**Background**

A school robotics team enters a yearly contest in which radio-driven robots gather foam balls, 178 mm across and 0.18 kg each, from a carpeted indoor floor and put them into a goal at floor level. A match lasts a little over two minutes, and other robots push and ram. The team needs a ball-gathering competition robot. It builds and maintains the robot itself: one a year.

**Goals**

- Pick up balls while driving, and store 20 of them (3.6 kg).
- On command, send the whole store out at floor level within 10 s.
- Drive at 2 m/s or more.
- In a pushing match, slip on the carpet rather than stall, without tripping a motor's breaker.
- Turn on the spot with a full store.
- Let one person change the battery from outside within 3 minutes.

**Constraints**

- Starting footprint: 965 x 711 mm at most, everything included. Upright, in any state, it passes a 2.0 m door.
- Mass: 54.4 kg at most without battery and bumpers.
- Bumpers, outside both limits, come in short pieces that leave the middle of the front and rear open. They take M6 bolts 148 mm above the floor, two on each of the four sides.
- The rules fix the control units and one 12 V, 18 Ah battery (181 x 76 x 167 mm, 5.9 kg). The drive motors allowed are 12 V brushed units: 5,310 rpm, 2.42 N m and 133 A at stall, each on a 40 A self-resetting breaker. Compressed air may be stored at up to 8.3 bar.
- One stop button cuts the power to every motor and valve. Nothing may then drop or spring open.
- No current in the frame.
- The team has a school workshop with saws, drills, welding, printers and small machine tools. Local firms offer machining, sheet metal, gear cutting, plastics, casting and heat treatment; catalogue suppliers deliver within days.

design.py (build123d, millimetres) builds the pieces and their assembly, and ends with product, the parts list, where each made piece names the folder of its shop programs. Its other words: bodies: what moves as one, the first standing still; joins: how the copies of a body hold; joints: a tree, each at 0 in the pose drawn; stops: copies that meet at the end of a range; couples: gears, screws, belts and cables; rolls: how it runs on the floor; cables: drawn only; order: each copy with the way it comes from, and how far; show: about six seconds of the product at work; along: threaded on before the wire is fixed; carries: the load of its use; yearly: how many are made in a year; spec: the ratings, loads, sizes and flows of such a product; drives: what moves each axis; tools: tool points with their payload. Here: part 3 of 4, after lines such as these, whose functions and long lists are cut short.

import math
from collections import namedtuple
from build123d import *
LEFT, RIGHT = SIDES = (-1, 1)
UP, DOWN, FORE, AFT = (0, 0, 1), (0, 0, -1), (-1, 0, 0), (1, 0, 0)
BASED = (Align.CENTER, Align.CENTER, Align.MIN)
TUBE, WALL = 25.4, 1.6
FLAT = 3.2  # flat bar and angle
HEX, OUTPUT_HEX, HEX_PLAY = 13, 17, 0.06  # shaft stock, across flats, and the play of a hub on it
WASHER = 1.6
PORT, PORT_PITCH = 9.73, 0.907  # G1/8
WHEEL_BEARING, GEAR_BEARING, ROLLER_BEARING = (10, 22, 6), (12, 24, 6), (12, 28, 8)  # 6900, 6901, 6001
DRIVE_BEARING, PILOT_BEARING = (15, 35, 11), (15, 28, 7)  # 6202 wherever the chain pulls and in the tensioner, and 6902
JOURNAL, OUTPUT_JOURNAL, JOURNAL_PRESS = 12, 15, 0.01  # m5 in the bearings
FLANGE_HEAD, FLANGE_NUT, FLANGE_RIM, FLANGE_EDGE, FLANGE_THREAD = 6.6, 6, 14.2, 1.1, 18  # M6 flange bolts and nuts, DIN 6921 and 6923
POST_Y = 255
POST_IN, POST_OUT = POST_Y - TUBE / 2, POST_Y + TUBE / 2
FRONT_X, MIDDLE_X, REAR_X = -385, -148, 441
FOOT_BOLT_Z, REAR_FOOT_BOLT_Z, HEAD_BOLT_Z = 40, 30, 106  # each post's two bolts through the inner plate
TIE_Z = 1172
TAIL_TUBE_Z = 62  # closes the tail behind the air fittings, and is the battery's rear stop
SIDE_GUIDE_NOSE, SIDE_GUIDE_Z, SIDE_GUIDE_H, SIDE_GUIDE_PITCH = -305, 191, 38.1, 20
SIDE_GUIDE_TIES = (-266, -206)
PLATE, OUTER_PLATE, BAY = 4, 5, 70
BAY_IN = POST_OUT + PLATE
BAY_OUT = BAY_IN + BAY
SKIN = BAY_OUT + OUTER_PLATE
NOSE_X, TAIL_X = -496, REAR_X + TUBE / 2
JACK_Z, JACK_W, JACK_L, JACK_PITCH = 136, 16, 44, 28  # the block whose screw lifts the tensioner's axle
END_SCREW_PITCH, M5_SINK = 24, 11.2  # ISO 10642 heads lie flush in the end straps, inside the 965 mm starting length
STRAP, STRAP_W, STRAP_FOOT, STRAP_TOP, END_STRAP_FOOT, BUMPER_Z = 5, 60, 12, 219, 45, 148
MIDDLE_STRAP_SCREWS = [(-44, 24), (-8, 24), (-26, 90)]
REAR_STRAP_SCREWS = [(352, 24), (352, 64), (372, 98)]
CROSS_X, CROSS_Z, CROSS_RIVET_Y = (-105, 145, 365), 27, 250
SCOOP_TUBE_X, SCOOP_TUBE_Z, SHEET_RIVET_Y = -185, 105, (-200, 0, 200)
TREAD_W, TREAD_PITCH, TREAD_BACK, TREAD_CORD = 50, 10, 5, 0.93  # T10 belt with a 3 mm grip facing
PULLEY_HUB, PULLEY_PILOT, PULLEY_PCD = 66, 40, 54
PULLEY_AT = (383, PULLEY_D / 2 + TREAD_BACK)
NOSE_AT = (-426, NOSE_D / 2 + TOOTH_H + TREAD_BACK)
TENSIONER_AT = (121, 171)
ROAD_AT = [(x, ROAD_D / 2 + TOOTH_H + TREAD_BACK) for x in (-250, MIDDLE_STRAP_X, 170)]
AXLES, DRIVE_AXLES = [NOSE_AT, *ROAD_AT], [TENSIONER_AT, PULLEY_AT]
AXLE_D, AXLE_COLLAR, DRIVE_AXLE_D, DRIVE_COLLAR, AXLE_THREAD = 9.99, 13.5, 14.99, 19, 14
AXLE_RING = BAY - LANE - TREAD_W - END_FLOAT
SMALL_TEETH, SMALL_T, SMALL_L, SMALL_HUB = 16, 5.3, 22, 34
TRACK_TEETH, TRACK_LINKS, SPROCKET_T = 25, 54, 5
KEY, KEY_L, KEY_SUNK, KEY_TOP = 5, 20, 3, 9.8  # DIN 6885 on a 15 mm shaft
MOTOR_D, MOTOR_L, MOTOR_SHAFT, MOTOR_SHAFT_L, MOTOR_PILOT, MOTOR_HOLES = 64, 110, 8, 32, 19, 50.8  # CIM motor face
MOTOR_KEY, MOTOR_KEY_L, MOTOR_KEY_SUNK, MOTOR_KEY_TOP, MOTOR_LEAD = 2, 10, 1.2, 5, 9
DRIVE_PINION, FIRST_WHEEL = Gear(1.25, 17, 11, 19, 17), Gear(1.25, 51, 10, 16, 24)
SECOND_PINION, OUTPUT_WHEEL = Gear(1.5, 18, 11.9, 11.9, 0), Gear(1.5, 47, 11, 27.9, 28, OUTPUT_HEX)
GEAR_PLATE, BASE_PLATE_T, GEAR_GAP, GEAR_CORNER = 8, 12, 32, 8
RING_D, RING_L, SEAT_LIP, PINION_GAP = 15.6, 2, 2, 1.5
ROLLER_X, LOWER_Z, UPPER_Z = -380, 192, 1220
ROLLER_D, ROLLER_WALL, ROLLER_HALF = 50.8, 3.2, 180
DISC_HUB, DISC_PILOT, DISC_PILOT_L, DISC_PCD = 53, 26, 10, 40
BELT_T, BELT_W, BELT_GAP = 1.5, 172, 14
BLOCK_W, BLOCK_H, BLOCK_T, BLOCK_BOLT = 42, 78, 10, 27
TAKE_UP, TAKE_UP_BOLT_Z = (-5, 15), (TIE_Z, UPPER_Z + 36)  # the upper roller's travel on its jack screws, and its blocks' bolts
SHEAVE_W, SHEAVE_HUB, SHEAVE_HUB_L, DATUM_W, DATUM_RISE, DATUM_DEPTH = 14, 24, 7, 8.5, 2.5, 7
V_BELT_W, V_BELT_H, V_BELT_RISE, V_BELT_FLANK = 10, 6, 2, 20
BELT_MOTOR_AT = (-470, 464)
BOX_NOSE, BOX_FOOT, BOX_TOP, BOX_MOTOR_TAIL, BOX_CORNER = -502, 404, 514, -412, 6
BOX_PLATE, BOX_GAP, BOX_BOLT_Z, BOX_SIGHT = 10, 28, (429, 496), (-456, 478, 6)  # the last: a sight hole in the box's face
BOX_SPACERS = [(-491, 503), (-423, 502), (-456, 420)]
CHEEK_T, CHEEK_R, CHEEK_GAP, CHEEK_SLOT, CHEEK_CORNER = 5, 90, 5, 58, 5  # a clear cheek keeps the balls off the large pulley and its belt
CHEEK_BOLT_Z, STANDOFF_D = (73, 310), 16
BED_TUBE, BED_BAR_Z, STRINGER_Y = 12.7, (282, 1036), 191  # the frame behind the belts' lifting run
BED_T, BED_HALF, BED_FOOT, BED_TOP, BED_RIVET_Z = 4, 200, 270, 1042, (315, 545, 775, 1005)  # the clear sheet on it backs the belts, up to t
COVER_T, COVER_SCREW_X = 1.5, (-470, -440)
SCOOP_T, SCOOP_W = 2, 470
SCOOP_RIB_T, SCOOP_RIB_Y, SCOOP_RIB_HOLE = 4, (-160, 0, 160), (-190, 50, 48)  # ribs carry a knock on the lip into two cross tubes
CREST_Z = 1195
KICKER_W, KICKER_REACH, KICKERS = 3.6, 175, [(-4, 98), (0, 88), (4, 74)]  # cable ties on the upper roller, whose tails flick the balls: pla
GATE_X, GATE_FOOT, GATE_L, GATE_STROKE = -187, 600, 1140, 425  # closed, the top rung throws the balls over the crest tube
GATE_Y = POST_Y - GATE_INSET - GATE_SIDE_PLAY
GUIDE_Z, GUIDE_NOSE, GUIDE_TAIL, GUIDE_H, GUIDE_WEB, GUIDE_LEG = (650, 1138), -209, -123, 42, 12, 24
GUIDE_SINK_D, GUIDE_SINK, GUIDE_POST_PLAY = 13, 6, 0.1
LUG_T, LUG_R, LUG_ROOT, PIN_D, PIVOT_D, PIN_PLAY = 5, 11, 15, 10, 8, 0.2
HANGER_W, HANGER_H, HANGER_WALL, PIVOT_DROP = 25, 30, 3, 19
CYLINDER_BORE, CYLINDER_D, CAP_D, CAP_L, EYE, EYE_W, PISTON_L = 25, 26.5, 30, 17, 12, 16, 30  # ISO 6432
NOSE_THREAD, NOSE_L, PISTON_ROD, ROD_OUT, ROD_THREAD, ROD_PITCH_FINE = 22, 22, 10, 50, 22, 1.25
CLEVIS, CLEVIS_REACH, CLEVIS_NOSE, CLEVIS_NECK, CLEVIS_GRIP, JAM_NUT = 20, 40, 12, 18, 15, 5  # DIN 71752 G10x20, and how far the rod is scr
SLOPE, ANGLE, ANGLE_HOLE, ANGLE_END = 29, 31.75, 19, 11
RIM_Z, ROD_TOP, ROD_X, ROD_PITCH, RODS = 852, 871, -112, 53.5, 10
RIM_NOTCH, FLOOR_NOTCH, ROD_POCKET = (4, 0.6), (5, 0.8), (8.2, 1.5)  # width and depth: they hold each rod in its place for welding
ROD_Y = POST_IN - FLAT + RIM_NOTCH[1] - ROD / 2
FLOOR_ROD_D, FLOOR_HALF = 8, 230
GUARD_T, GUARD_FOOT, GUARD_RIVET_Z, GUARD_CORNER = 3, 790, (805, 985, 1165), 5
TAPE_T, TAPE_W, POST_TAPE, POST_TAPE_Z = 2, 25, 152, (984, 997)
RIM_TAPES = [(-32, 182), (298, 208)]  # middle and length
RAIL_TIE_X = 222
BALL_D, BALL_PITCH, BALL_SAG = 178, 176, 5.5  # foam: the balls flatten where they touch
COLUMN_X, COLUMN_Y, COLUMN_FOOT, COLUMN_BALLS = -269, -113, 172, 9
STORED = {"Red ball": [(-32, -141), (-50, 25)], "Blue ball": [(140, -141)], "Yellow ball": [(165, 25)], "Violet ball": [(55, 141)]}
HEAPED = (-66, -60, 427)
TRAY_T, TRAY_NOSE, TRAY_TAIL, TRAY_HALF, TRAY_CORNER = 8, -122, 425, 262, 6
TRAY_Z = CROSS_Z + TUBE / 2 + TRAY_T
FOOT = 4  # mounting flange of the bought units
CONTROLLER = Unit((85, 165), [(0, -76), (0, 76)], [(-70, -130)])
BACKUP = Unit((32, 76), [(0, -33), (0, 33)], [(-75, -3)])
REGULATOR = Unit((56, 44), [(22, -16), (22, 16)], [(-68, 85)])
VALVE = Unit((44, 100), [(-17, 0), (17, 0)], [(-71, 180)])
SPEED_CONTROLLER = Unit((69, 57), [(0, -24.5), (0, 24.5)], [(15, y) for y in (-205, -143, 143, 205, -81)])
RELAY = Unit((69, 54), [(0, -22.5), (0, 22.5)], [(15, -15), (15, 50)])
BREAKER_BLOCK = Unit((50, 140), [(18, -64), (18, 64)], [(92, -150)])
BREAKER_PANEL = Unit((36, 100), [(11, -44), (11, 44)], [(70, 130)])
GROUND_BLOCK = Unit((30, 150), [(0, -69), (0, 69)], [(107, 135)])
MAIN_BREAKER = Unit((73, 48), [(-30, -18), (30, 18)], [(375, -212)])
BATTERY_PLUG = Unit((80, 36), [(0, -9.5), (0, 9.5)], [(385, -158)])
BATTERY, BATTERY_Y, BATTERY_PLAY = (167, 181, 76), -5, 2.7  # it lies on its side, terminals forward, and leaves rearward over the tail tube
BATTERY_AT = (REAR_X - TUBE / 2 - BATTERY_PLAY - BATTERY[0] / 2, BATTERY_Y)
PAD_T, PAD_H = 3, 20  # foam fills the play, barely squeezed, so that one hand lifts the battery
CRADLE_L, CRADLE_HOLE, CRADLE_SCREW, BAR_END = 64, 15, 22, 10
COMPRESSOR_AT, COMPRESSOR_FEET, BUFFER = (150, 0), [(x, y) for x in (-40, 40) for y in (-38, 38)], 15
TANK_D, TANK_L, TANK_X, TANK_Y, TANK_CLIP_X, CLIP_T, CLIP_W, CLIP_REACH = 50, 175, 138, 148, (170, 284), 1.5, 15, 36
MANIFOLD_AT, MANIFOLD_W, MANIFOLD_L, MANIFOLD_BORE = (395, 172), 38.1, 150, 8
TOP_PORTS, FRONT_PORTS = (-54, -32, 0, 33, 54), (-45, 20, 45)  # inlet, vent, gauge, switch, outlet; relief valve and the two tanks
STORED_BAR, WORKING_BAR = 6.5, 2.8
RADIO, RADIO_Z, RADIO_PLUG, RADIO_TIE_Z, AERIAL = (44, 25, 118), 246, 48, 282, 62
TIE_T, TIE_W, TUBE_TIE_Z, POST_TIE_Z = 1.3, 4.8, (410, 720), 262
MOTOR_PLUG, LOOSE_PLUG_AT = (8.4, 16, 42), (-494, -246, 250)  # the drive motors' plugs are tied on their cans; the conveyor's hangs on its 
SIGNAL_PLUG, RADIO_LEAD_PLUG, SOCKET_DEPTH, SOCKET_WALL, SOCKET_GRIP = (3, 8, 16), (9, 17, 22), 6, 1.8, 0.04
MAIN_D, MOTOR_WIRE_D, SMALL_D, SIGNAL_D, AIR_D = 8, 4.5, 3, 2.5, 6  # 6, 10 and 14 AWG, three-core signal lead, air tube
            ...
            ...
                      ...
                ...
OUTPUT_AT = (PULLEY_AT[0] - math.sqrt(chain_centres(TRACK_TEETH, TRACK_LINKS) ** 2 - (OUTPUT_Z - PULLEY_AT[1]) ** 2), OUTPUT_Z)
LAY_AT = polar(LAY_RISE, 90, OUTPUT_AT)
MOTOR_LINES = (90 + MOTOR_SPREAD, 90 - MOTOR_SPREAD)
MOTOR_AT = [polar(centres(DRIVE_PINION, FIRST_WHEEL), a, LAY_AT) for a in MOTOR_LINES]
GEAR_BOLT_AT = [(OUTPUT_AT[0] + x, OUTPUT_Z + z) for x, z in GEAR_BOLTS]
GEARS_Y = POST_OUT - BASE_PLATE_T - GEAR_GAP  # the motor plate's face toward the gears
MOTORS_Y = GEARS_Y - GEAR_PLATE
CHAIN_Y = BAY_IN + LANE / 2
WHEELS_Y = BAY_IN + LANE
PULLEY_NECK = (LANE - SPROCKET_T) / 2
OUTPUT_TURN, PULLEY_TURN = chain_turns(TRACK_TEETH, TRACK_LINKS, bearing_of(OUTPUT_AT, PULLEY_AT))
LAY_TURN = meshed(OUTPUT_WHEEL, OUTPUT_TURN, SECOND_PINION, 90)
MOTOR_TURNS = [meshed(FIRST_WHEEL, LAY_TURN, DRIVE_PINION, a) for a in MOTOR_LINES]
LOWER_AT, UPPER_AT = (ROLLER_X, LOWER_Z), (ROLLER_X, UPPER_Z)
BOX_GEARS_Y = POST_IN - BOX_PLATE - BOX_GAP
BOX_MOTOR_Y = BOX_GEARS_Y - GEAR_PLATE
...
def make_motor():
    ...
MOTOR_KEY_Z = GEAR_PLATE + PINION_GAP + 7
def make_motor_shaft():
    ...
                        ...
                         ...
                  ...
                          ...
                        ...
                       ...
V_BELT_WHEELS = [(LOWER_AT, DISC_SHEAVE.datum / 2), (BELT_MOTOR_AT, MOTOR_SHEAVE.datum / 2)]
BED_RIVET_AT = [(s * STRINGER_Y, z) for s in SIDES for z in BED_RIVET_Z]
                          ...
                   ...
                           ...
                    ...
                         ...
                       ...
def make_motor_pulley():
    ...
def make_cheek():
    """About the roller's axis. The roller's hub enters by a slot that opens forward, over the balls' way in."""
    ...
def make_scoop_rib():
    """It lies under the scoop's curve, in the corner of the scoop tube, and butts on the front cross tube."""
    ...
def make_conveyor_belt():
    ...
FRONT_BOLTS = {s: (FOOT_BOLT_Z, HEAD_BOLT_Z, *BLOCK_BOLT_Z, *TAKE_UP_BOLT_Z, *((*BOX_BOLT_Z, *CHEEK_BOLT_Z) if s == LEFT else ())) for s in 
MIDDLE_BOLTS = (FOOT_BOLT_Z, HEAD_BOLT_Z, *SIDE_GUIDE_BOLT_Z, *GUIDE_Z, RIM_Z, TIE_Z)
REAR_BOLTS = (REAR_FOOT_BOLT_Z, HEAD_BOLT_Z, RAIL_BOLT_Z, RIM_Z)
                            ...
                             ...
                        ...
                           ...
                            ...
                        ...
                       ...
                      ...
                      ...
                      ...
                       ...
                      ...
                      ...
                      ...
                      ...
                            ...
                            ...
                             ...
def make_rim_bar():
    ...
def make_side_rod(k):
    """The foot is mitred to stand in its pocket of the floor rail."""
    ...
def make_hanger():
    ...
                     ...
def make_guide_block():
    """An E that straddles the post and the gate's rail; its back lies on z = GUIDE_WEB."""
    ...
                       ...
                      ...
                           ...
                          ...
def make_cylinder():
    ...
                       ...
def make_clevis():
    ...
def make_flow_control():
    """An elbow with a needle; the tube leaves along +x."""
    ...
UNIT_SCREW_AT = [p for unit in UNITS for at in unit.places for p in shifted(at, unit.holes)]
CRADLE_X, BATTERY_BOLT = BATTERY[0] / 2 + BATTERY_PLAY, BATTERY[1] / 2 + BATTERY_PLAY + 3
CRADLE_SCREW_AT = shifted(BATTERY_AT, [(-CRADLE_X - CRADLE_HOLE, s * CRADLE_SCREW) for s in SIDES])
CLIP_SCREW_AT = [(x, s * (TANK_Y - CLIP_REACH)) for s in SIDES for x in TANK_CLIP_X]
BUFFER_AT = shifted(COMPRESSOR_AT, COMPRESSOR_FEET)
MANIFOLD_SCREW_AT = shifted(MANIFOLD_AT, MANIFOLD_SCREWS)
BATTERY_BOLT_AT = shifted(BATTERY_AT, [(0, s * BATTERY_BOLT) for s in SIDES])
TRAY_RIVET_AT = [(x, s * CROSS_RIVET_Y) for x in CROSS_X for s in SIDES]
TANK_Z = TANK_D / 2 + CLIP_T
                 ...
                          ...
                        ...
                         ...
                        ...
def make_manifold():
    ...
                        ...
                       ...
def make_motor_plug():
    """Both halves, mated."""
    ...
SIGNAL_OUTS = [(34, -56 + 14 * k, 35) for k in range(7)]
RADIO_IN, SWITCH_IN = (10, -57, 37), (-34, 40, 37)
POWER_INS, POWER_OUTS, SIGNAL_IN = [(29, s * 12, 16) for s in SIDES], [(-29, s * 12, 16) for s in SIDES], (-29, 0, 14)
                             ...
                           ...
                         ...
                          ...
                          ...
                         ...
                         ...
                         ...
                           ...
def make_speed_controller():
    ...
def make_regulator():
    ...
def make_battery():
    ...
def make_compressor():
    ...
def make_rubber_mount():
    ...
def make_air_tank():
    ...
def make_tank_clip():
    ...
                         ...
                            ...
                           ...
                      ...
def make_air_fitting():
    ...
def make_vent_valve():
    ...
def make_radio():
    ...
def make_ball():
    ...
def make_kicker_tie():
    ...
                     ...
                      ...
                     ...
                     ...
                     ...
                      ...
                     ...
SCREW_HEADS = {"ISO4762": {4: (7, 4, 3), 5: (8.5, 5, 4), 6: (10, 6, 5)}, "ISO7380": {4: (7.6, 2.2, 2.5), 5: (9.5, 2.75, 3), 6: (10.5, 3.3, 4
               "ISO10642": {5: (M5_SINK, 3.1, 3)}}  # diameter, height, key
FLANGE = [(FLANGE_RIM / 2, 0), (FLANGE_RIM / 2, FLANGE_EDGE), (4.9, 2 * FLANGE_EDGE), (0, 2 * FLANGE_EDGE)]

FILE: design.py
def make_screw(name):
    standard, size = name.split(" M")
    d, length = map(int, size.split("x"))
    shank = [(0, -length), (0.4 * d, -length), (d / 2, 0.1 * d - length), (d / 2, 0)]
    with BuildPart() as screw:
        if standard == "DIN6921":
            revolve(half_section(shank, FLANGE), Axis.Z)
            extrude(hexagon(10), FLANGE_HEAD)
        elif standard == "ISO4017":
            revolve(half_section(shank, [(0, 0)]), Axis.Z)
            extrude(hexagon(10), 4)
        elif standard == "ISO4026":
            revolve(half_section(shank, [(0, 0)]), Axis.Z)
            extrude(hexagon(d / 2), -0.39 * length, mode=Mode.SUBTRACT)
        elif standard == "ISO10642":
            head, high, key = SCREW_HEADS[standard][d]
            revolve(half_section(shank[:-1], [(d / 2, -high), (head / 2, 0), (0, 0)]), Axis.Z)
            extrude(hexagon(key), -0.6 * high, mode=Mode.SUBTRACT)
        else:
            head, high, key = SCREW_HEADS[standard][d]
            crown = [(head / 2, 0.9 * high), (0.45 * head, high)] if standard == "ISO4762" else [(head / 2, 0.15 * high), (0.44 * head, 0.5 * high), (0.25 * head, high)]
            revolve(half_section(shank, [(head / 2, 0), *crown, (0, high)]), Axis.Z)
            extrude(hexagon(key, high), -0.55 * high, mode=Mode.SUBTRACT)
    return screw.part


Shoulder = namedtuple("Shoulder", "d length thread pitch reach neck neck_l head high key")  # ISO 7379
PIVOT_BOLT, CLEVIS_BOLT = Shoulder(PIVOT_D, HANGER_W, 6, 1, 11, 4.6, 2.6, 13, 5.5, 4), Shoulder(PIN_D, CLEVIS, 8, 1.25, 13, 6.25, 2.8, 16, 7, 5)


def make_shoulder_bolt(s):
    """The nut seats on the shoulder's end, z = 0, and so can't squeeze the fork."""
    with BuildPart() as bolt:
        revolve(turned(stepped((s.thread, s.reach - s.neck_l), (s.neck, s.neck_l), (s.d, s.length), (s.head, s.high), start=-s.reach)), Axis.Z)
        extrude(hexagon(s.key, s.length + s.high), -0.6 * s.high, mode=Mode.SUBTRACT)
    return bolt.part


NUTS = {6: (10, 5.2, 1.8), 8: (13, 6.8, 2.4), 10: (16, 8.4, 3)}  # across flats, height, and the locking collar's height


def make_nut(d, thin=0):
    flats, height, collar = NUTS[d]
    with BuildPart() as nut:
        extrude(hexagon(flats), thin or height)
        if not thin:
            Cylinder(0.45 * flats, height + collar, align=BASED)
        Hole(d / 2)
    return nut.part


def make_flange_nut():
    with BuildPart() as nut:
        revolve(half_section([(0, 0)], FLANGE), Axis.Z)
        extrude(hexagon(10), FLANGE_NUT)
        Hole(3)
    return nut.part


def ring(bore, outside, width): return turned_piece(*ring_shape(bore, outside, width))
def make_washer(): return ring(6.4, 12, WASHER)
def make_large_washer(): return ring(6.4, 18, WASHER)
def make_inner_ring(b): return ring(b[0], b[0] + 0.32 * (b[1] - b[0]), b[2])
def make_outer_ring(b): return ring(b[0] + 0.32 * (b[1] - b[0]) + 0.6, b[1], b[2])


def make_key(width, length):
    with BuildPart() as key:
        with BuildSketch():
            SlotOverall(length, width)
        extrude(amount=width)
    return key.part


def make_rivet(grip):
    """A 4.8 mm blind rivet as set, with its mandrel."""
    return turned_piece([(2.5, -grip - 4.8), (3.5, -grip - 2), (2.4, -grip), (2.4, 0), (5, 0), (5, 0.7), (3.2, 1.6), (1.5, 2)])


# ---------------------------------------------------------------- where the copies stand
def lengthwise(y, z, top=UP):
    """For a flat bar that lies on edge along x."""
    return facing((0, y, z), AFT, top)


def crosswise(x, z):
    return across(LEFT, (x, z), 0)


def plate_on(side, at, y):
    """For a plate that is the same on both sides: z outward, y up."""
    return across(side, at, y, 0 if side == LEFT else 180)


def floor_rail_place(side):
    return facing((RAIL_MIDDLE[0], side * POST_IN, RAIL_MIDDLE[1]), (-side * cos(SLOPE), 0, -side * sin(SLOPE)), (sin(SLOPE), 0, -cos(SLOPE)))


def end_face(side, end, out=0, along=0, z=0):
    """On the nose (0) or tail (1) of a track, pointing away from the robot."""
    way = (-1, 1)[end]
    return facing(((NOSE_X, TAIL_X)[end] + way * out, side * (BAY_IN + BAY / 2) + along, z), (way, 0, 0), (0, way, 0))


def forward(x, y, z):
    return Pos(x, y, z) * Rot(0, 0, 180)


def manifold_port(k): return Pos(on_tray(MANIFOLD_AT, 0, TOP_PORTS[k], TUBE))
def manifold_front(k): return facing(on_tray(MANIFOLD_AT, -MANIFOLD_W / 2, FRONT_PORTS[k], TUBE / 2), FORE)
def socket(unit, at, k=0): return Pos(on_tray(unit.places[k], at[0], at[1], at[2] - SOCKET_DEPTH))


BELT_MOTOR = across(LEFT, BELT_MOTOR_AT, BOX_MOTOR_Y)
MOTOR_CASES, MOTOR_ROTORS = [[*(across(s, at, MOTORS_Y, a) for s in SIDES for at, a in zip(MOTOR_AT, turns)), BELT_MOTOR] for turns in (MOTOR_LINES, MOTOR_TURNS)]
PINIONS = [p * Pos(0, 0, GEAR_PLATE + PINION_GAP) for p in MOTOR_ROTORS]  # the last is the conveyor's pulley
CAN_TIES = [*(across(s, at, MOTORS_Y - MOTOR_L / 2, 90) for s in SIDES for at in MOTOR_AT), across(LEFT, BELT_MOTOR_AT, BOX_MOTOR_Y - MOTOR_L / 2, -90)]
MOTOR_PLUGS = [*(p * Pos((MOTOR_D - 1 + MOTOR_PLUG[0]) / 2, 0) for p in CAN_TIES[:4]), facing(LOOSE_PLUG_AT, out(LEFT), AFT)]
SIGNAL_PLUGS = [*(socket(CONTROLLER, at) for at in [*SIGNAL_OUTS, SWITCH_IN]), *(socket(unit, SIGNAL_IN, k) for unit in (SPEED_CONTROLLER, RELAY) for k in range(len(unit.places)))]
LAYSHAFTS = [across(s, LAY_AT, GEARS_Y + RING_L, LAY_TURN) for s in SIDES]
OUTPUT_SHAFTS = [across(s, OUTPUT_AT, GEARS_Y + RING_L, OUTPUT_TURN) for s in SIDES]
SMALL_SPROCKETS = [p * Pos(0, 0, OUTPUT_SPROCKET_Z) for p in OUTPUT_SHAFTS]
PULLEYS = [across(s, PULLEY_AT, WHEELS_Y, PULLEY_TURN) for s in SIDES]
WHEEL_BEARINGS, DRIVE_BEARINGS = [[across(s, at, WHEELS_Y + y) for s in SIDES for at in axles for y in (0, TREAD_W - b[2])] for axles, b in ((AXLES, WHEEL_BEARING), (DRIVE_AXLES, DRIVE_BEARING))]
GEAR_BEARINGS = [p * Pos(0, 0, z) for p in LAYSHAFTS for z in (-STUB, GEAR_GAP - RING_L)]
PILOT_BEARINGS, OUTPUT_BEARINGS = [[p * Pos(0, 0, z) for p in OUTPUT_SHAFTS] for z in (-OUTPUT_SHAFT.before, GEAR_GAP - RING_L)]
ROLLER_PLACES = [across(LEFT, at, 0) for at in ROLLERS]
PLUG_PLACES = [p * Rot(tilt, 0, 0) * Pos(0, 0, ROLLER_HALF) for p in ROLLER_PLACES for tilt in (0, 180)]  # the first is the drive plug
ROLLER_BEARINGS = [across(s, at, ROLLER_SPAN) for at in ROLLERS for s in SIDES]
CHEEK_BOLT_AT = [(FRONT_X, z) for z in CHEEK_BOLT_Z]
RAIL_TIE_PLACE = floor_rail_place(LEFT) * Pos(0, FLAT / 2, up_rail(LEFT, RAIL_TIE_X, 0))
CYLINDER_PLACE = facing((MIDDLE_X, 0, PIVOT_Z), DOWN, AFT)
FLOW_CONTROLS = [facing((MIDDLE_X, CAP_D / 2, PIVOT_Z - z), (0, 1, 0), way) for z, way in zip(CYLINDER_PORTS, (DOWN, UP))]
TANKS = [Pos(on_tray((TANK_X, s * TANK_Y), dz=TANK_Z)) for s in SIDES]
RADIO_PLACE = Pos(REAR_X - (TUBE + RADIO[0]) / 2, -POST_Y, RADIO_Z)
CAGE_BOLT_AT = [(MIDDLE_X, RIM_Z), (REAR_X, RIM_Z), (REAR_X, RAIL_BOLT_Z)]
TIE_BOLT_AT = [(MIDDLE_X, z) for z in (TIE_Z, *SIDE_GUIDE_BOLT_Z)]  # the upper tie's front end shares a take-up bolt
SLEEVES = [(s, x, z) for s in SIDES for x, heights in ((FRONT_X, FRONT_BOLTS[s]), (MIDDLE_X, MIDDLE_BOLTS), (REAR_X, REAR_BOLTS)) for z in heights]
AIR_FITTINGS = [manifold_port(0), manifold_front(1), manifold_front(2), manifold_port(4)]  # from the compressor, to the two tanks, to the regulator

# Set screws, and screws in tapped metal, go in with threadlocker; bolts have serrated or lock nuts.
# Threadlocker cracks polycarbonate: the cheek's screws have a nylon patch instead.
SCREWS = {"Axle screw": "ISO7380 M6x14", "Strap screw": "ISO7380 M5x10", "End strap screw": "ISO10642 M5x12", "Sprocket screw": "ISO7380 M5x16", "Pulley screw": "ISO7380 M5x25",
          "Tensioner bolt": "DIN6921 M6x16", "Jack screw": "ISO4017 M6x55", "Jack block screw": "ISO7380 M5x16", "Take-up screw": "ISO4026 M5x35",
          "Post bolt": "DIN6921 M6x40", "Rail bolt": "DIN6921 M6x45", "Cage bolt": "DIN6921 M6x40", "Tie bolt": "DIN6921 M6x40", "Tail bolt": "DIN6921 M6x40",
          "Block bolt": "DIN6921 M6x35", "Take-up bolt": "DIN6921 M6x50", "Box bolt": "DIN6921 M6x45", "Cheek bolt": "DIN6921 M6x40", "Cheek screw": "ISO7380 M6x16",
          "Guide screw": "ISO4762 M6x40", "Gearbox bolt": "ISO4762 M6x65", "Box screw": "ISO4762 M6x45", "Motor screw": "ISO4762 M5x16",
          "Pinion set screw": "ISO4026 M4x4", "Pulley set screw": "ISO4026 M4x8", "Sprocket set screw": "ISO4026 M5x8", "Plug set screw": "ISO4026 M5x8", "Drive plug set screw": "ISO4026 M5x20",
          "Divider set screw": "ISO4026 M4x5", "Cover screw": "ISO7380 M4x8",
          "Unit screw": "ISO4762 M4x12", "Bracket screw": "ISO4762 M4x12", "Compressor screw": "ISO4762 M4x10", "Manifold screw": "ISO4762 M4x35", "Battery bolt": "ISO4017 M6x100"}
RIVET_GRIPS = {"Tray rivet": TRAY_T + WALL, "Scoop rivet": SCOOP_T + WALL, "Guard rivet": GUARD_T + WALL, "Bed rivet": BED_T + WALL, "Bed bar rivet": BED_TUBE + WALL}


def each(piece, places):
    return [place * piece for place in places]


def screw_length(name):
    return int(SCREWS[name].split("x")[1])


def screws(name, places):
    return each(make_screw(SCREWS[name]), places)


def rivets(name, places):
    return each(make_rivet(RIVET_GRIPS[name]), places)


def standing(unit):
    return [Pos(on_tray(at)) for at in unit.places]


def stored(name):
    return each(make_ball(), [Pos(x, y, floor_z(x) + (BALL_D / 2 + FLOOR_ROD_D - FLOOR_NOTCH[1] - BALL_SAG) / cos(SLOPE)) for x, y in STORED[name]])


def side_rods(k):
    return each(make_side_rod(k), [Pos(SIDE_ROD_X[k], s * ROD_Y, side_rod_foot(k)) for s in SIDES])


if __name__ == "__main__":
    nut = make_flange_nut()
    assembly = Compound(children=[
        *each(make_inner_plate(), [upright(s, POST_OUT, BAY_IN) for s in SIDES]),  # Inner plate
        *each(make_outer_plate(), [upright(s, BAY_OUT, SKIN) for s in SIDES]),  # Outer plate
        *each(make_cross_tube(), [crosswise(x, CROSS_Z) for x in CROSS_X]),  # Cross tube
        crosswise(SCOOP_TUBE_X, SCOOP_TUBE_Z) * make_scoop_tube(),  # Scoop tube-1
        *each(make_end_block(), [across(s, at, BAY_IN, turn) for s in SIDES for at, turn in zip(END_BLOCK_AT, (180, 0))]),  # End block
        *each(make_middle_strap(), [upright(s, SKIN, SKIN + STRAP) for s in SIDES]),  # Middle strap
        *each(make_rear_strap(), [upright(s, SKIN, SKIN + STRAP) for s in SIDES]),  # Rear strap
        *each(make_end_strap(), [end_face(s, end) for s in SIDES for end in (0, 1)]),  # End strap
        *screws("Strap screw", [across(s, at, SKIN + STRAP) for s in SIDES for at in MIDDLE_STRAP_SCREWS + REAR_STRAP_SCREWS]),  # Strap screw
        *screws("End strap screw", [end_face(s, end, STRAP, t * END_SCREW_PITCH / 2, HEAD_BOLT_Z) for s in SIDES for end in (0, 1) for t in SIDES]),  # End strap screw

        *each(make_axle(), [across(s, at, BAY_IN) for s in SIDES for at in AXLES]),  # Axle
        *each(make_drive_axle(), [across(s, at, BAY_IN) for s in SIDES for at in DRIVE_AXLES]),  # Drive axle
        *each(make_axle_ring(), [across(s, at, BAY_OUT - AXLE_RING) for s in SIDES for at in AXLES]),  # Axle ring
        *each(make_large_ring(), [across(s, at, BAY_OUT - AXLE_RING) for s in SIDES for at in DRIVE_AXLES]),  # Large ring
        *screws("Axle screw", [inward(s, at, POST_OUT) for s in SIDES for at in [*AXLES, PULLEY_AT, END_BLOCK_AT[0]]]),  # Axle screw
        *screws("Axle screw", [across(s, at, SKIN) for s in SIDES for at in [*AXLES, PULLEY_AT, *END_BLOCK_AT]]),  # Axle screw
        *screws("Tensioner bolt", [p for s in SIDES for p in (inward(s, TENSIONER_AT, POST_OUT), across(s, TENSIONER_AT, SKIN))]),  # Tensioner bolt
        *each(make_jack_block(), [across(s, (TENSIONER_AT[0], JACK_Z), BAY_IN) for s in SIDES]),  # Jack block
        *screws("Jack block screw", [inward(s, at, POST_OUT) for s in SIDES for at in JACK_SCREW_AT]),  # Jack block screw
        *screws("Jack screw", [facing((TENSIONER_AT[0], s * (BAY_IN + JACK_W / 2), TENSIONER_AT[1] - DRIVE_COLLAR / 2 - screw_length("Jack screw")), DOWN) for s in SIDES]),  # Jack screw
        *each(make_nose_idler(), [across(s, NOSE_AT, WHEELS_Y) for s in SIDES]),  # Nose idler
        *each(make_road_wheel(), [across(s, at, WHEELS_Y) for s in SIDES for at in ROAD_AT]),  # Road wheel
        *each(make_tensioner(), [across(s, TENSIONER_AT, WHEELS_Y) for s in SIDES]),  # Tensioner
        *each(make_drive_pulley(), PULLEYS),  # Drive pulley
        *each(make_inner_ring(WHEEL_BEARING), WHEEL_BEARINGS),  # Wheel bearing inner ring
        *each(make_outer_ring(WHEEL_BEARING), WHEEL_BEARINGS),  # Wheel bearing outer ring
        *each(make_inner_ring(DRIVE_BEARING), DRIVE_BEARINGS),  # Drive bearing inner ring
        *each(make_outer_ring(DRIVE_BEARING), DRIVE_BEARINGS),  # Drive bearing outer ring
        *each(make_track_sprocket(), [p * Pos(0, 0, -PULLEY_NECK - SPROCKET_T) for p in PULLEYS]),  # Track sprocket
        *screws("Sprocket screw", [p * facing((x, y, -PULLEY_NECK - SPROCKET_T), DOWN) for p in PULLEYS for x, y in bolt_circle(PULLEY_PCD)]),  # Sprocket screw
        *each(make_track_chain(), [upright(s, CHAIN_Y, CHAIN_Y, OUTPUT_AT, bearing_of(OUTPUT_AT, PULLEY_AT)) for s in SIDES]),  # Track chain

        *each(make_tread(), [upright(s, WHEELS_Y, WHEELS_Y + TREAD_W) for s in SIDES]),  # Tread

        *each(make_gearbox_base_plate(), [plate_on(-s, OUTPUT_AT, -POST_OUT) for s in SIDES]),  # Gearbox base plate
        *each(make_gearbox_motor_plate(), [plate_on(s, OUTPUT_AT, MOTORS_Y) for s in SIDES]),  # Gearbox motor plate
        *each(make_gearbox_spacer(), [across(s, at, GEARS_Y) for s in SIDES for at in GEAR_BOLT_AT]),  # Gearbox spacer
        *screws("Gearbox bolt", [inward(s, at, MOTORS_Y) for s in SIDES for at in GEAR_BOLT_AT]),  # Gearbox bolt
        *each(nut, [across(s, at, BAY_IN) for s in SIDES for at in GEAR_BOLT_AT]),  # Gearbox nut
        *each(make_motor(), MOTOR_CASES),  # Motor
        *each(make_motor_shaft(), MOTOR_ROTORS),  # Motor shaft
        *screws("Motor screw", [p * Pos(0, s * MOTOR_HOLES / 2, GEAR_PLATE) for p in MOTOR_CASES for s in SIDES]),  # Motor screw
        *each(make_key(MOTOR_KEY, MOTOR_KEY_L), [p * radial(MOTOR_SHAFT / 2 - MOTOR_KEY_SUNK, MOTOR_KEY_Z, 0) for p in MOTOR_ROTORS]),  # Motor key
        *each(make_drive_pinion(), PINIONS[:4]),  # Drive pinion
        *screws("Pinion set screw", [p * radial(MOTOR_SHAFT / 2 + 4, pinion_screw(DRIVE_PINION).at[2], 180) for p in PINIONS[:4]]),  # Pinion set screw
        *each(make_layshaft(), LAYSHAFTS),  # Layshaft
        *each(make_first_wheel(), LAYSHAFTS),  # First wheel
        *each(make_second_pinion(), [p * Pos(0, 0, FIRST_WHEEL.length) for p in LAYSHAFTS]),  # Second pinion
        *each(make_output_shaft(), OUTPUT_SHAFTS),  # Output shaft
        *each(make_output_wheel(), [p * Pos(0, 0, OUTPUT_WHEEL.length) * Rot(180, 0, 0) for p in OUTPUT_SHAFTS]),  # Output wheel
        *each(make_shaft_ring(), [p * Pos(0, 0, z) for p in LAYSHAFTS for z in (-RING_L, LAYSHAFT.hexagon)]),  # Shaft ring
        *each(make_large_ring(), [p * Pos(0, 0, z) for p in OUTPUT_SHAFTS for z in (-RING_L, OUTPUT_SHAFT.hexagon)]),  # Large ring
        *each(make_inner_ring(GEAR_BEARING), GEAR_BEARINGS),  # Gear bearing inner ring
        *each(make_outer_ring(GEAR_BEARING), GEAR_BEARINGS),  # Gear bearing outer ring
        *each(make_inner_ring(PILOT_BEARING), PILOT_BEARINGS),  # Pilot bearing inner ring
        *each(make_outer_ring(PILOT_BEARING), PILOT_BEARINGS),  # Pilot bearing outer ring
        *each(make_inner_ring(DRIVE_BEARING), OUTPUT_BEARINGS),  # Output bearing inner ring
        *each(make_outer_ring(DRIVE_BEARING), OUTPUT_BEARINGS),  # Output bearing outer ring
        *each(make_small_sprocket(), SMALL_SPROCKETS),  # Small sprocket
        *each(make_key(KEY, KEY_L), [p * radial(OUTPUT_JOURNAL / 2 - KEY_SUNK, SMALL_L / 2, 0) for p in SMALL_SPROCKETS]),  # Sprocket key
        *screws("Sprocket set screw", [p * radial(OUTPUT_JOURNAL / 2 + 8, SMALL_SCREW_Z, 180) for p in SMALL_SPROCKETS]),  # Sprocket set screw

        Pos(FRONT_X, -POST_Y) * make_left_front_post(),  # Left front post-1
        Pos(FRONT_X, POST_Y) * make_right_front_post(),  # Right front post-1
        *each(make_middle_post(), [Pos(MIDDLE_X, -POST_Y), forward(MIDDLE_X, POST_Y, 0)]),  # Middle post
        Pos(REAR_X, -POST_Y) * make_left_rear_post(),  # Left rear post-1
        Pos(REAR_X, POST_Y) * make_right_rear_post(),  # Right rear post-1
        *each(make_post_sleeve(), [across(s, (x, z), POST_IN) for s, x, z in SLEEVES]),  # Post sleeve
        *screws("Post bolt", [across(s, at, BAY_IN) for s in SIDES for at in POST_BOLT_AT]),  # Post bolt
        *screws("Rail bolt", [across(s, (MIDDLE_X, HEAD_BOLT_Z), BAY_IN) for s in SIDES]),  # Rail bolt
        *screws("Tail bolt", [inward(s, END_BLOCK_AT[1], POST_IN) for s in SIDES]),  # Tail bolt
        *each(nut, [inward(s, at, POST_IN) for s in SIDES for at in POST_BOLT_AT]),  # Post nut
        *each(nut, [inward(s, (MIDDLE_X, HEAD_BOLT_Z), POST_IN - FLAT) for s in SIDES]),  # Rail nut
        *each(make_upper_tie(), [lengthwise(s * (POST_OUT + FLAT / 2), TIE_Z) for s in SIDES]),  # Upper tie
        *each(make_side_guide(), [lengthwise(s * (POST_OUT + FLAT / 2), SIDE_GUIDE_Z) for s in SIDES]),  # Side guide
        *screws("Tie bolt", [across(s, at, POST_OUT + FLAT) for s in SIDES for at in TIE_BOLT_AT]),  # Tie bolt
        *each(nut, [inward(s, at, POST_IN) for s in SIDES for at in TIE_BOLT_AT]),  # Tie nut

        floor_rail_place(LEFT) * make_left_floor_rail(),  # Left floor rail-1
        floor_rail_place(RIGHT) * make_right_floor_rail(),  # Right floor rail-1
        *each(make_rim_bar(), [lengthwise(s * (POST_IN - FLAT / 2), RIM_Z, top) for s, top in zip(SIDES, (DOWN, UP))]),  # Rim bar
        *side_rods(0),  # Side rod A
        *side_rods(1),  # Side rod B
        *side_rods(2),  # Side rod C
        *side_rods(3),  # Side rod D
        *side_rods(4),  # Side rod E
        *side_rods(5),  # Side rod F
        *side_rods(6),  # Side rod G
        *side_rods(7),  # Side rod H
        *side_rods(8),  # Side rod I
        *side_rods(9),  # Side rod J
        *each(make_floor_rod(), [crosswise(x, floor_z(x) + FLOOR_ROD_RISE / cos(SLOPE)) for x in FLOOR_ROD_X]),  # Floor rod
        *each(make_rear_rung(), [crosswise(REAR_X, z) for z in REAR_RUNG_Z]),  # Rear rung
        *screws("Cage bolt", [across(s, at, POST_OUT) for s in SIDES for at in CAGE_BOLT_AT]),  # Cage bolt
        *each(nut, [inward(s, at, POST_IN - FLAT) for s in SIDES for at in CAGE_BOLT_AT]),  # Cage nut
        facing((TAIL_X, 0, 0), AFT) * make_rear_guard(),  # Rear guard-1
        *rivets("Guard rivet", [facing((TAIL_X + GUARD_T, s * POST_Y, z), AFT) for s in SIDES for z in GUARD_RIVET_Z]),  # Guard rivet
        *each(make_post_tape(), [across(s, at, POST_OUT, 90) for s in SIDES for at in zip((MIDDLE_X, REAR_X), POST_TAPE_Z)]),  # Post tape
        *each(make_short_rim_tape(), [across(s, (RIM_TAPES[0][0], RIM_Z), POST_IN) for s in SIDES]),  # Short rim tape
        *each(make_long_rim_tape(), [across(s, (RIM_TAPES[1][0], RIM_Z), POST_IN) for s in SIDES]),  # Long rim tape
        crosswise(MIDDLE_X, CREST_Z) * make_crest_tube(),  # Crest tube-1
        crosswise(REAR_X, TAIL_TUBE_Z) * make_crest_tube(),  # Tail tube-1
        *each(make_scoop_rib(), [across(LEFT, (0, 0), -y - SCOOP_RIB_T / 2) for y in SCOOP_RIB_Y]),  # Scoop rib
        forward(SCOOP_TUBE_X + TUBE / 2, 0, SCOOP_TUBE_Z + TUBE / 2) * make_scoop(),  # Scoop-1
        *rivets("Scoop rivet", [Pos(SCOOP_TUBE_X, y, SCOOP_TUBE_Z + TUBE / 2 + SCOOP_T) for y in SHEET_RIVET_Y]),  # Scoop rivet

        *each(make_gate_rail(), [Pos(GATE_X, -GATE_Y), forward(GATE_X, GATE_Y, 0)]),  # Gate rail
        *each(make_gate_rung(), [crosswise(GATE_X, z) for z in RUNG_Z]),  # Gate rung
        crosswise(GATE_X, GATE_FOOT_Z) * make_gate_foot(),  # Gate foot-1
        across(LEFT, (0, PIN_Z), -LUG_T / 2) * make_gate_lug(),  # Gate lug-1
        *each(make_guide_block(), [across(s, (0, z), POST_OUT) for s in SIDES for z in GUIDE_Z]),  # Guide block
        *each(make_washer(), [across(s, (MIDDLE_X, z), POST_OUT + GUIDE_WEB - GUIDE_SINK) for s in SIDES for z in GUIDE_Z]),  # Guide washer
        *screws("Guide screw", [across(s, (MIDDLE_X, z), POST_OUT + GUIDE_WEB - GUIDE_SINK + WASHER) for s in SIDES for z in GUIDE_Z]),  # Guide screw
        *each(nut, [inward(s, (MIDDLE_X, z), POST_IN) for s in SIDES for z in GUIDE_Z]),  # Guide nut
        facing((MIDDLE_X, 0, CREST_Z - TUBE / 2), FORE) * make_hanger(),  # Hanger-1
        CYLINDER_PLACE * make_cylinder(),  # Cylinder-1
        CYLINDER_PLACE * make_piston_rod(),  # Piston rod-1
        *each(make_flow_control(), FLOW_CONTROLS),  # Flow control
        Pos(MIDDLE_X, 0, PIN_Z) * make_clevis(),  # Clevis-1
        Pos(MIDDLE_X, 0, PIN_Z + CLEVIS_REACH) * make_nut(PISTON_ROD, JAM_NUT),  # Jam nut-1
        inward(RIGHT, (MIDDLE_X, PIVOT_Z), HANGER_W / 2) * make_shoulder_bolt(PIVOT_BOLT),  # Pivot bolt-1
        inward(RIGHT, (MIDDLE_X, PIN_Z), CLEVIS / 2) * make_shoulder_bolt(CLEVIS_BOLT),  # Clevis bolt-1
        across(RIGHT, (MIDDLE_X, PIVOT_Z), HANGER_W / 2) * make_nut(PIVOT_BOLT.thread),  # Pivot nut-1
        across(RIGHT, (MIDDLE_X, PIN_Z), CLEVIS / 2) * make_nut(CLEVIS_BOLT.thread),  # Clevis nut-1

        *each(make_roller_tube(), ROLLER_PLACES),  # Roller tube
        *each(make_roller_shaft(), [p * Pos(0, 0, -ROLLER_SPAN) for p in ROLLER_PLACES]),  # Roller shaft
        PLUG_PLACES[0] * make_drive_plug(),  # Drive plug-1
        *each(make_roller_plug(), PLUG_PLACES[1:]),  # Roller plug
        *screws("Drive plug set screw", [PLUG_PLACES[0] * radial(HEX / 2 + 20, PLUG_SCREW_Z, 90)]),  # Drive plug set screw
        *screws("Plug set screw", [p * radial(HEX / 2 + 8, PLUG_SCREW_Z, 90) for p in PLUG_PLACES[1:]]),  # Plug set screw
        *each(make_belt_divider(), ROLLER_PLACES),  # Belt divider
        *screws("Divider set screw", [p * radial(ROLLER_D / 2 + 5, 0, 90) for p in ROLLER_PLACES]),  # Divider set screw
        *each(make_kicker_tie(), [ROLLER_PLACES[1] * Pos(0, 0, z) * Rot(0, 0, a) for z, a in KICKERS]),  # Kicker tie
        PLUG_PLACES[0] * Pos(0, 0, DISC_SEAT) * make_roller_pulley(),  # Roller pulley-1
        *screws("Pulley screw", [PLUG_PLACES[0] * Pos(x, y, DISC_SEAT + SHEAVE_W) for x, y in bolt_circle(DISC_PCD)]),  # Pulley screw
        *each(make_bearing_block(), [inward(s, LOWER_AT, POST_IN) for s in SIDES]),  # Bearing block
        inward(LEFT, UPPER_AT, POST_IN) * make_left_take_up_block(),  # Left take-up block-1
        inward(RIGHT, UPPER_AT, POST_IN) * make_right_take_up_block(),  # Right take-up block-1
        *each(make_inner_ring(ROLLER_BEARING), ROLLER_BEARINGS),  # Roller bearing inner ring
        *each(make_outer_ring(ROLLER_BEARING), ROLLER_BEARINGS),  # Roller bearing outer ring
        *screws("Block bolt", [across(s, (FRONT_X, z), POST_OUT) for s in SIDES for z in BLOCK_BOLT_Z]),  # Block bolt
        *screws("Take-up bolt", [across(s, (FRONT_X, z), POST_OUT + FLAT * (z == TIE_Z)) for s in SIDES for z in TAKE_UP_BOLT_Z]),  # Take-up bolt
        *each(nut, [inward(s, (FRONT_X, z), BLOCK_Y) for s in SIDES for z in TAKE_UP_BOLT_Z]),  # Take-up nut
        *screws("Take-up screw", [Pos(FRONT_X, s * (POST_IN - BLOCK_T / 2), TAKE_UP_BOLT_Z[1] + 3 + screw_length("Take-up screw")) for s in SIDES]),  # Take-up screw
        *each(make_conveyor_belt(), [upright(s, BELT_GAP / 2, BELT_GAP / 2 + BELT_W, LOWER_AT) for s in SIDES]),  # Conveyor belt
        inward(LEFT, (0, 0), POST_IN) * make_conveyor_outer_plate(),  # Conveyor outer plate-1
        across(LEFT, (0, 0), BOX_MOTOR_Y) * make_conveyor_motor_plate(),  # Conveyor motor plate-1
        *each(make_conveyor_spacer(), [across(LEFT, at, BOX_GEARS_Y) for at in BOX_SPACERS]),  # Conveyor spacer
        *screws("Box screw", [inward(LEFT, at, BOX_MOTOR_Y) for at in BOX_SPACERS]),  # Box screw
        PINIONS[4] * make_motor_pulley(),  # Motor pulley-1
        *screws("Pulley set screw", [PINIONS[4] * radial(SHEAVE_HUB / 2, SHEAVE_HUB_L / 2, 180)]),  # Pulley set screw
        across(LEFT, (0, 0), DISC_Y) * make_v_belt(),  # V-belt-1
        forward(COVER_TAIL, COVER_W / 2 - POST_IN, BOX_TOP) * make_gearbox_cover(),  # Gearbox cover-1
        *screws("Cover screw", [Pos(x, BOX_PLATE / 2 - POST_IN, BOX_TOP + COVER_T) for x in COVER_SCREW_X]),  # Cover screw
        *screws("Box bolt", [across(LEFT, (FRONT_X, z), POST_OUT) for z in BOX_BOLT_Z]),  # Box bolt
        *each(nut, [inward(LEFT, (FRONT_X, z), POST_IN - BOX_PLATE) for z in BOX_BOLT_Z]),  # Box nut
        across(LEFT, LOWER_AT, CHEEK_Y - CHEEK_T) * make_cheek(),  # Cheek-1
        *each(make_cheek_standoff(), [across(LEFT, at, CHEEK_Y) for at in CHEEK_BOLT_AT]),  # Cheek standoff
        *each(make_large_washer(), [inward(LEFT, at, CHEEK_Y - CHEEK_T) for at in CHEEK_BOLT_AT]),  # Cheek washer
        *screws("Cheek screw", [inward(LEFT, at, CHEEK_Y - CHEEK_T - WASHER) for at in CHEEK_BOLT_AT]),  # Cheek screw
        *screws("Cheek bolt", [across(LEFT, at, y) for at, y in zip(CHEEK_BOLT_AT, (BAY_IN, POST_OUT))]),  # Cheek bolt
        *each(make_bed_bar(), [crosswise(BED_FRAME_X, z) for z in BED_BAR_Z]),  # Bed bar
        *each(make_bed_stringer(), [Pos(BED_FRAME_X, s * STRINGER_Y) for s in SIDES]),  # Bed stringer
        facing((BED_X, 0, 0), AFT) * make_slider_bed(),  # Slider bed-1
        *rivets("Bed rivet", [facing((BED_X + BED_T, y, z), AFT) for y, z in BED_RIVET_AT]),  # Bed rivet
        *rivets("Bed bar rivet", [facing((BED_X, s * POST_Y, z), AFT) for s in SIDES for z in BED_BAR_Z]),  # Bed bar rivet

        Pos(0, 0, TRAY_Z - TRAY_T) * make_tray(),  # Tray-1
        *rivets("Tray rivet", [Pos(on_tray(at)) for at in TRAY_RIVET_AT]),  # Tray rivet
        *each(make_robot_controller(), standing(CONTROLLER)),  # Robot controller
        *each(make_backup_battery(), standing(BACKUP)),  # Backup battery
        *each(make_regulator(), standing(REGULATOR)),  # Regulator
        *each(make_solenoid_valve(), standing(VALVE)),  # Solenoid valve
        *each(make_speed_controller(), standing(SPEED_CONTROLLER)),  # Speed controller
        *each(make_relay_module(), standing(RELAY)),  # Relay module
        *each(make_breaker_block(), standing(BREAKER_BLOCK)),  # Breaker block
        *each(make_breaker_panel(), standing(BREAKER_PANEL)),  # Breaker panel
        *each(make_ground_block(), standing(GROUND_BLOCK)),  # Ground block
        *each(make_main_breaker(), standing(MAIN_BREAKER)),  # Main breaker
        *each(make_battery_plug(), standing(BATTERY_PLUG)),  # Battery plug
        *each(make_signal_plug(), SIGNAL_PLUGS),  # Signal plug
        socket(CONTROLLER, RADIO_IN) * make_radio_plug(),  # Radio plug-1
        *each(make_motor_plug(), MOTOR_PLUGS),  # Motor plug
        *screws("Unit screw", [Pos(on_tray(at, dz=FOOT)) for at in UNIT_SCREW_AT]),  # Unit screw
        Pos(on_tray(BATTERY_AT)) * make_battery(),  # Battery-1
        facing(on_tray(BATTERY_AT, -CRADLE_X), out(RIGHT), FORE) * make_battery_angle(),  # Battery angle-1
        *each(make_battery_pad(), [facing(on_tray(BATTERY_AT, s * CRADLE_X), (-s, 0, 0), out(-s)) for s in SIDES]),  # Battery pad
        *each(make_bolt_cushion(), [Pos(on_tray(at)) for at in BATTERY_BOLT_AT]),  # Bolt cushion
        facing(on_tray(BATTERY_AT, dz=BATTERY[2] + FLAT / 2), out(RIGHT), AFT) * make_battery_bar(),  # Battery bar-1
        *each(make_large_washer(), [facing(on_tray(at, dz=-TRAY_T), DOWN) for at in BATTERY_BOLT_AT]),  # Battery washer
        *screws("Battery bolt", [facing(on_tray(at, dz=-TRAY_T - WASHER), DOWN) for at in BATTERY_BOLT_AT]),  # Battery bolt
        *each(make_nut(6), [Pos(on_tray(at, dz=BATTERY[2] + FLAT)) for at in BATTERY_BOLT_AT]),  # Battery nut
        *screws("Bracket screw", [*(Pos(on_tray(at, dz=FLAT)) for at in CRADLE_SCREW_AT), *(Pos(on_tray(at, dz=2 * CLIP_T)) for at in CLIP_SCREW_AT)]),  # Bracket screw
        Pos(on_tray(COMPRESSOR_AT, dz=BUFFER)) * make_compressor(),  # Compressor-1
        *each(make_rubber_mount(), [Pos(on_tray(at)) for at in BUFFER_AT]),  # Rubber mount
        *screws("Compressor screw", [Pos(on_tray(at, dz=BUFFER + FOOT)) for at in BUFFER_AT]),  # Compressor screw
        *each(make_air_tank(), TANKS),  # Air tank
        *each(make_tank_clip(), [Pos(on_tray((x, s * TANK_Y))) * Rot(0, 0, 90 + 90 * s) for s in SIDES for x in TANK_CLIP_X]),  # Tank clip
        Pos(on_tray(MANIFOLD_AT, dz=TUBE / 2)) * make_manifold(),  # Manifold-1
        *screws("Manifold screw", [Pos(on_tray(at, dz=TUBE)) for at in MANIFOLD_SCREW_AT]),  # Manifold screw
        *each(make_air_fitting(), AIR_FITTINGS),  # Air fitting
        manifold_port(1) * Rot(0, 0, -90) * make_vent_valve(),  # Vent valve-1
        manifold_port(2) * make_pressure_gauge(),  # Pressure gauge-1
        manifold_port(3) * make_pressure_switch(),  # Pressure switch-1
        manifold_front(0) * make_relief_valve(),  # Relief valve-1
        *each(make_port_plug(), [facing(on_tray(MANIFOLD_AT, 0, s * MANIFOLD_L / 2, TUBE / 2), out(s), AFT) for s in SIDES]),  # Port plug
        RADIO_PLACE * make_radio(),  # Radio-1
        Pos(REAR_X - RADIO[0] / 2, -POST_Y, RADIO_TIE_Z) * make_radio_tie(),  # Radio tie-1
        *each(make_lead_tie(), [facing((x, -POST_OUT - FLAT / 2, SIDE_GUIDE_Z + MOTOR_WIRE_D), AFT, DOWN) for x in SIDE_GUIDE_TIES]),  # Lead tie
        *each(make_tube_tie(), [Pos(MIDDLE_X, POST_Y - AIR_D / 2, z) for z in TUBE_TIE_Z]),  # Tube tie
        *each(make_plug_tie(), CAN_TIES[:4]),  # Plug tie
        CAN_TIES[4] * make_motor_tie(),  # Motor tie-1
        Pos(FRONT_X, -POST_Y - MOTOR_WIRE_D / 2, POST_TIE_Z) * make_post_tie(),  # Post tie-1
        RAIL_TIE_PLACE * make_rail_tie(),  # Rail tie-1

        *each(make_ball(), [Pos(COLUMN_X, COLUMN_Y, COLUMN_FOOT + BALL_PITCH * k) for k in range(COLUMN_BALLS)]),  # Purple ball
        *stored("Red ball"),  # Red ball
        *stored("Blue ball"),  # Blue ball
        *stored("Yellow ball"),  # Yellow ball
        *stored("Violet ball"),  # Violet ball
        Pos(HEAPED) * make_ball(),  # Orange ball-1
    ])


# ---------------------------------------------------------------- the product
def some(name, *numbers): return [f"{name}-{n}" for n in numbers]
def batch(name, count, k=0): return some(name, *range(k * count + 1, (k + 1) * count + 1))
def put(copies, way=None, travel=30): return {"put": copies, "from": way, "travel": travel} if way else {"put": copies}
def group(name, *steps): return {"group": name, "steps": list(steps)}
def bearing(kind, n): return [f"{kind} bearing inner ring-{n}", f"{kind} bearing outer ring-{n}"]
def radially(place, a): return tuple((place * radial(1, 0, a)).position - place.position)
def made(material, finish, *names): return {n: {"folder": n.lower().replace(" ", "_").replace("-", "_"), "material": material, "finish": finish} for n in names}
def thread(male, d, pitch, start, end): return {"male": male, "d": d, "pitch": pitch, "from": start, "to": end}
def bought(name, material, finish, grams, **more): return {"bought": name, "material": material, "finish": finish, "grams": grams, **more}
def fitting(name, grams, finish="brass"): return bought(name, "brass", finish, grams, threads=[thread(True, PORT, PORT_PITCH, (0, 0, 0), (0, 0, -6))])


def flange_bolt(length):
    return bought(f"hex flange bolt M6 x {length}, class 8.8, zinc plated, DIN 6921", "steel, class 8.8", "zinc steel", round(4.5 + 0.22 * length, 1),
                  threads=[thread(True, 6, 1, (0, 0, min(FLANGE_THREAD - length, 0)), (0, 0, -length))])


SIDE_NAMES = ("left", "right")
FLOOR_RAILS, TAKE_UP_BLOCKS = [[f"{hand} {name}" for hand in ("Left", "Right")] for name in ("floor rail", "take-up block")]
SIDE_RODS = [f"Side rod {letter}" for letter in "ABCDEFGHIJ"]
MOTOR_NAME = "CIM brushed DC motor 12 V, 337 W, 5310 rpm, 2.42 N m at stall"
GATE_PUSH, GATE_PULL = [round(WORKING_BAR / 10 * math.pi / 4 * (CYLINDER_BORE ** 2 - d ** 2)) for d in (0, PISTON_ROD)]
CYLINDER_NAME = f"round air cylinder {CYLINDER_BORE} x {GATE_STROKE}, ISO 6432, double acting, rear pivot, {GATE_PUSH} N at {WORKING_BAR} bar"
pieces = {
    **made("aluminium 6061-T6", "aluminium", "Inner plate", "Outer plate", "Cross tube", "Scoop tube", "End block", "Middle strap", "Rear strap", "End strap", "Axle ring",
           "Drive pulley", "Gearbox base plate", "Gearbox motor plate", "Gearbox spacer", "Shaft ring", "Left front post", "Right front post", "Middle post", "Left rear post",
           "Right rear post", "Post sleeve", "Upper tie", "Side guide", *FLOOR_RAILS, "Rim bar", *SIDE_RODS, "Floor rod", "Rear rung", "Crest tube", "Gate rail", "Gate rung", "Gate foot",
           "Gate lug", "Hanger", "Roller tube", "Belt divider", "Drive plug", "Roller plug", "Bearing block", "Conveyor outer plate", "Conveyor motor plate", "Conveyor spacer",
           "Battery angle", "Battery bar", "Manifold", "Large ring", "Jack block", "Scoop rib", *TAKE_UP_BLOCKS, "Motor pulley", "Cheek standoff", "Bed bar", "Bed stringer"),
    **made("aluminium 5052-H32", "aluminium", "Scoop", "Gearbox cover"),
    **made("aluminium 7075-T6", "#141414 paint", "Track sprocket"),
    **made("aluminium 7075-T6", "aluminium", "Roller shaft"),
    **made("steel C45", "steel", "Axle", "Drive axle", "Layshaft", "Output shaft"),
    **made("alloy steel 42CrMo4", "steel", "Drive pinion", "First wheel", "Second pinion", "Output wheel"),
    **made("acetal (POM)", "#141414 plastic", "Roller pulley"),
    **made("acetal (POM)", "#ece8d8 plastic", "Nose idler", "Road wheel", "Tensioner", "Guide block"),
    **made("PC", "clear", "Rear guard", "Tray", "Cheek", "Slider bed"),
    **made("fabric", "black fabric", "Post tape", "Short rim tape", "Long rim tape"),  # self-adhesive hook-and-loop tape for the number panels
    **{name: flange_bolt(screw_length(name)) if size.startswith("DIN6921") else {"bought": size} for name, size in SCREWS.items()},
    **{f"{name} nut": bought("serrated flange nut M6, class 8, zinc plated, DIN 6923", "steel, class 8", "zinc steel", 3.8, threads=[thread(False, 6, 1, (0, 0, 0), (0, 0, FLANGE_NUT))])
       for name in ("Gearbox", "Post", "Rail", "Tie", "Cage", "Guide", "Take-up", "Box")},
    **{f"{name} nut": {"bought": f"ISO7040 M{d}"} for name, d in (("Battery", 6), ("Pivot", PIVOT_BOLT.thread), ("Clevis", CLEVIS_BOLT.thread))},
    **{f"{name} bolt": bought(f"shoulder screw {s.d} x {s.length}, M{s.thread}, ISO 7379, 12.9", "alloy steel 12.9", "blackened steel", grams,
                              threads=[thread(True, s.thread, s.pitch, (0, 0, -s.neck_l), (0, 0, -s.reach))]) for name, s, grams in (("Pivot", PIVOT_BOLT, 17), ("Clevis", CLEVIS_BOLT, 27))},
    **{f"{kind} bearing {part} ring": {"bought": f"BEARING {size}"}
       for kind, size in (("Wheel", 6900), ("Drive", 6202), ("Gear", 6901), ("Pilot", 6902), ("Output", 6202), ("Roller", 6001)) for part in ("inner", "outer")},
    **{name: bought(f"blind rivet 4.8 x {length}, dome, aluminium", "aluminium", "aluminium", 1.1, set=True) for name, length in zip(RIVET_GRIPS, (14, 8, 10, 10, 20))},
    "Jam nut": {"bought": f"ISO4035 M{PISTON_ROD}x{ROD_PITCH_FINE}"},
    "Guide washer": {"bought": "ISO7089 M6"},
    **{f"{name} washer": bought("large plain washer, 6.4 x 18 x 1.6, steel", "steel", "zinc steel", 2.8) for name in ("Battery", "Cheek")},
    "Motor key": bought("parallel key DIN6885 A 2 x 2 x 10, steel C45", "steel C45", "bright steel", 0.3),
    "Sprocket key": bought("parallel key DIN6885 A 5 x 5 x 20, steel C45", "steel C45", "bright steel", 3.7),
    "Small sprocket": bought("sprocket 06B-1, 16 teeth, finished to order: 22 long, bore 15, keyway 5", "steel C45", "steel", 158, threads=[thread(False, 5, 0.8, (-SMALL_HUB / 2, 0, SMALL_SCREW_Z), (-OUTPUT_JOURNAL / 2, 0, SMALL_SCREW_Z))]),
    "Track chain": bought(f"roller chain, 9.525 pitch, {TRACK_LINKS} links with connecting link", "steel", "blackened steel", 211),
    "V-belt": bought(f"link V-belt Z, {V_BELT_W} x {V_BELT_H}, made up to {belt_length(V_BELT_WHEELS):.0f} long", "polyurethane rubber", "black rubber", 55),
    "Tread": bought(f"timing belt T10, 50 wide, endless, {TREAD_TEETH} teeth, notched K13 guide rib, 3 mm grip facing", "polyurethane rubber", "#8c5245 rubber", 870),

    "Conveyor belt": bought(f"polyurethane conveyor belt {BELT_W} x {BELT_T}, fabric back, endless, {2 * (UPPER_Z - LOWER_Z) + math.pi * ROLLER_D - 4:.0f} inside", "polyurethane rubber", "#dd5226 rubber", 650),
    "Motor": bought(MOTOR_NAME, "steel", "black paint", 1220, threads=[thread(False, 5, 0.8, (0, s * MOTOR_HOLES / 2, 0), (0, s * MOTOR_HOLES / 2, -11)) for s in SIDES]),
    "Motor shaft": bought(MOTOR_NAME, "steel", "steel", 52),
    "Cylinder": bought(CYLINDER_NAME, "stainless steel 304", "stainless steel", 370, threads=[thread(False, PORT, PORT_PITCH, (0, -CAP_D / 2, z), (0, 7 - CAP_D / 2, z)) for z in CYLINDER_PORTS]),
    "Piston rod": bought(CYLINDER_NAME, "stainless steel 304", "chrome", 340, threads=[thread(True, PISTON_ROD, ROD_PITCH_FINE, (0, 0, ROD_END - ROD_THREAD), (0, 0, ROD_END))]),
    "Clevis": bought("rod clevis DIN71752 G10x20, M10 x 1.25", "steel", "zinc steel", 75, threads=[thread(False, PISTON_ROD, ROD_PITCH_FINE, (0, 0, CLEVIS_REACH), (0, 0, CLEVIS))]),
    "Flow control": fitting("flow control elbow G1/8, 6 mm tube, 10 bar", 20, "#e0703c plastic"),
    "Air fitting": fitting("straight push-in air fitting G1/8 for 6 mm tube, 12 bar", 14, "nickel"),
    "Pressure switch": fitting("pressure switch G1/8, opens at 6.5 bar, closes at 5.5 bar", 60),
    "Relief valve": fitting("relief valve G1/8, 7 bar", 30),
    "Pressure gauge": fitting("air pressure gauge, 40 mm dial, 0 to 11 bar, G1/8 at the back", 55, "black paint"),
    "Vent valve": fitting("mini ball valve G1/8, T handle, 15 bar", 40),
    "Port plug": fitting("screw plug G1/8", 9),
    "Compressor": bought("piston air compressor 12 V 120 W, 8.3 bar", "aluminium", "dark grey paint", 2100),
    "Rubber mount": bought("rubber buffer mount 15 x 15 M4, stud 10 mm and tapped hole", "steel and rubber", "black rubber", 8, threads=[thread(True, 4, 0.7, (0, 0, 0), (0, 0, -10)), thread(False, 4, 0.7, (0, 0, BUFFER), (0, 0, BUFFER - 8))]),
    "Air tank": bought("air tank 0.3 l, 17 bar, with push-in elbow", "stainless steel 304", "stainless steel", 390),
    "Tank clip": bought("P-clip 50 mm, band 15 wide, rubber-lined steel", "steel", "zinc steel", 22),
    "Regulator": bought(f"air regulator with gauge, bracket and push-in elbows, set to {WORKING_BAR} bar", "zinc", "black plastic", 240),
    "Solenoid valve": bought("5/3 solenoid air valve, closed centre, two coils 12 V 1 W, push-in ports", "aluminium", "light grey plastic", 190),
    "Battery": bought("sealed lead-acid battery 12 V 18 Ah", "ABS", "black plastic", 5900),
    "Battery pad": bought(f"self-adhesive foam strip {CRADLE_L} x {PAD_H} x {PAD_T}", "foam", "black rubber", 0.6),
    "Bolt cushion": bought(f"foam tube, bore 6, wall {PAD_T}, {BATTERY[2]} long", "foam", "black rubber", 1),
    "Battery plug": bought("two-pole battery connector pair, 120 A", "PC", "#8e1c24 plastic", 90),
    "Motor plug": bought("keyed two-pole connector pair, 45 A, crimped on its leads", "PC", "#d9502a plastic", 12),
    "Signal plug": bought("keyed three-pole plug, 2.54 pitch, crimped on its lead", "pa66", "black plastic", 0.5),
    "Radio plug": bought("keyed nine-pole plug, moulded on its lead", "ABS", "black plastic", 8),
    "Main breaker": bought("main circuit breaker 120 A with stop button", "bakelite", "black plastic", 150),
    "Breaker block": bought("fuse block with five 40 A self-resetting breakers", "PC", "#c8873c plastic", 290),
    "Breaker panel": bought("fuse panel with three 20 A self-resetting breakers", "PC", "black plastic", 120),
    "Ground block": bought("terminal block 150 A, ten ways", "brass", "brass", 170),
    "Speed controller": bought("Victor 884 motor speed controller 12 V 40 A with fan", "ABS", "black plastic", 115),
    "Relay module": bought("Spike relay module 12 V 20 A", "ABS", "#2a4a9a plastic", 55),
    "Robot controller": bought("FRC robot controller 12 V 5 W, 16 PWM and 8 relay outputs", "ABS", "black plastic", 320),
    "Backup battery": bought("NiCd pack 7.2 V 0.7 Ah in its holder", "ABS", "#2a4a9a plastic", 150),
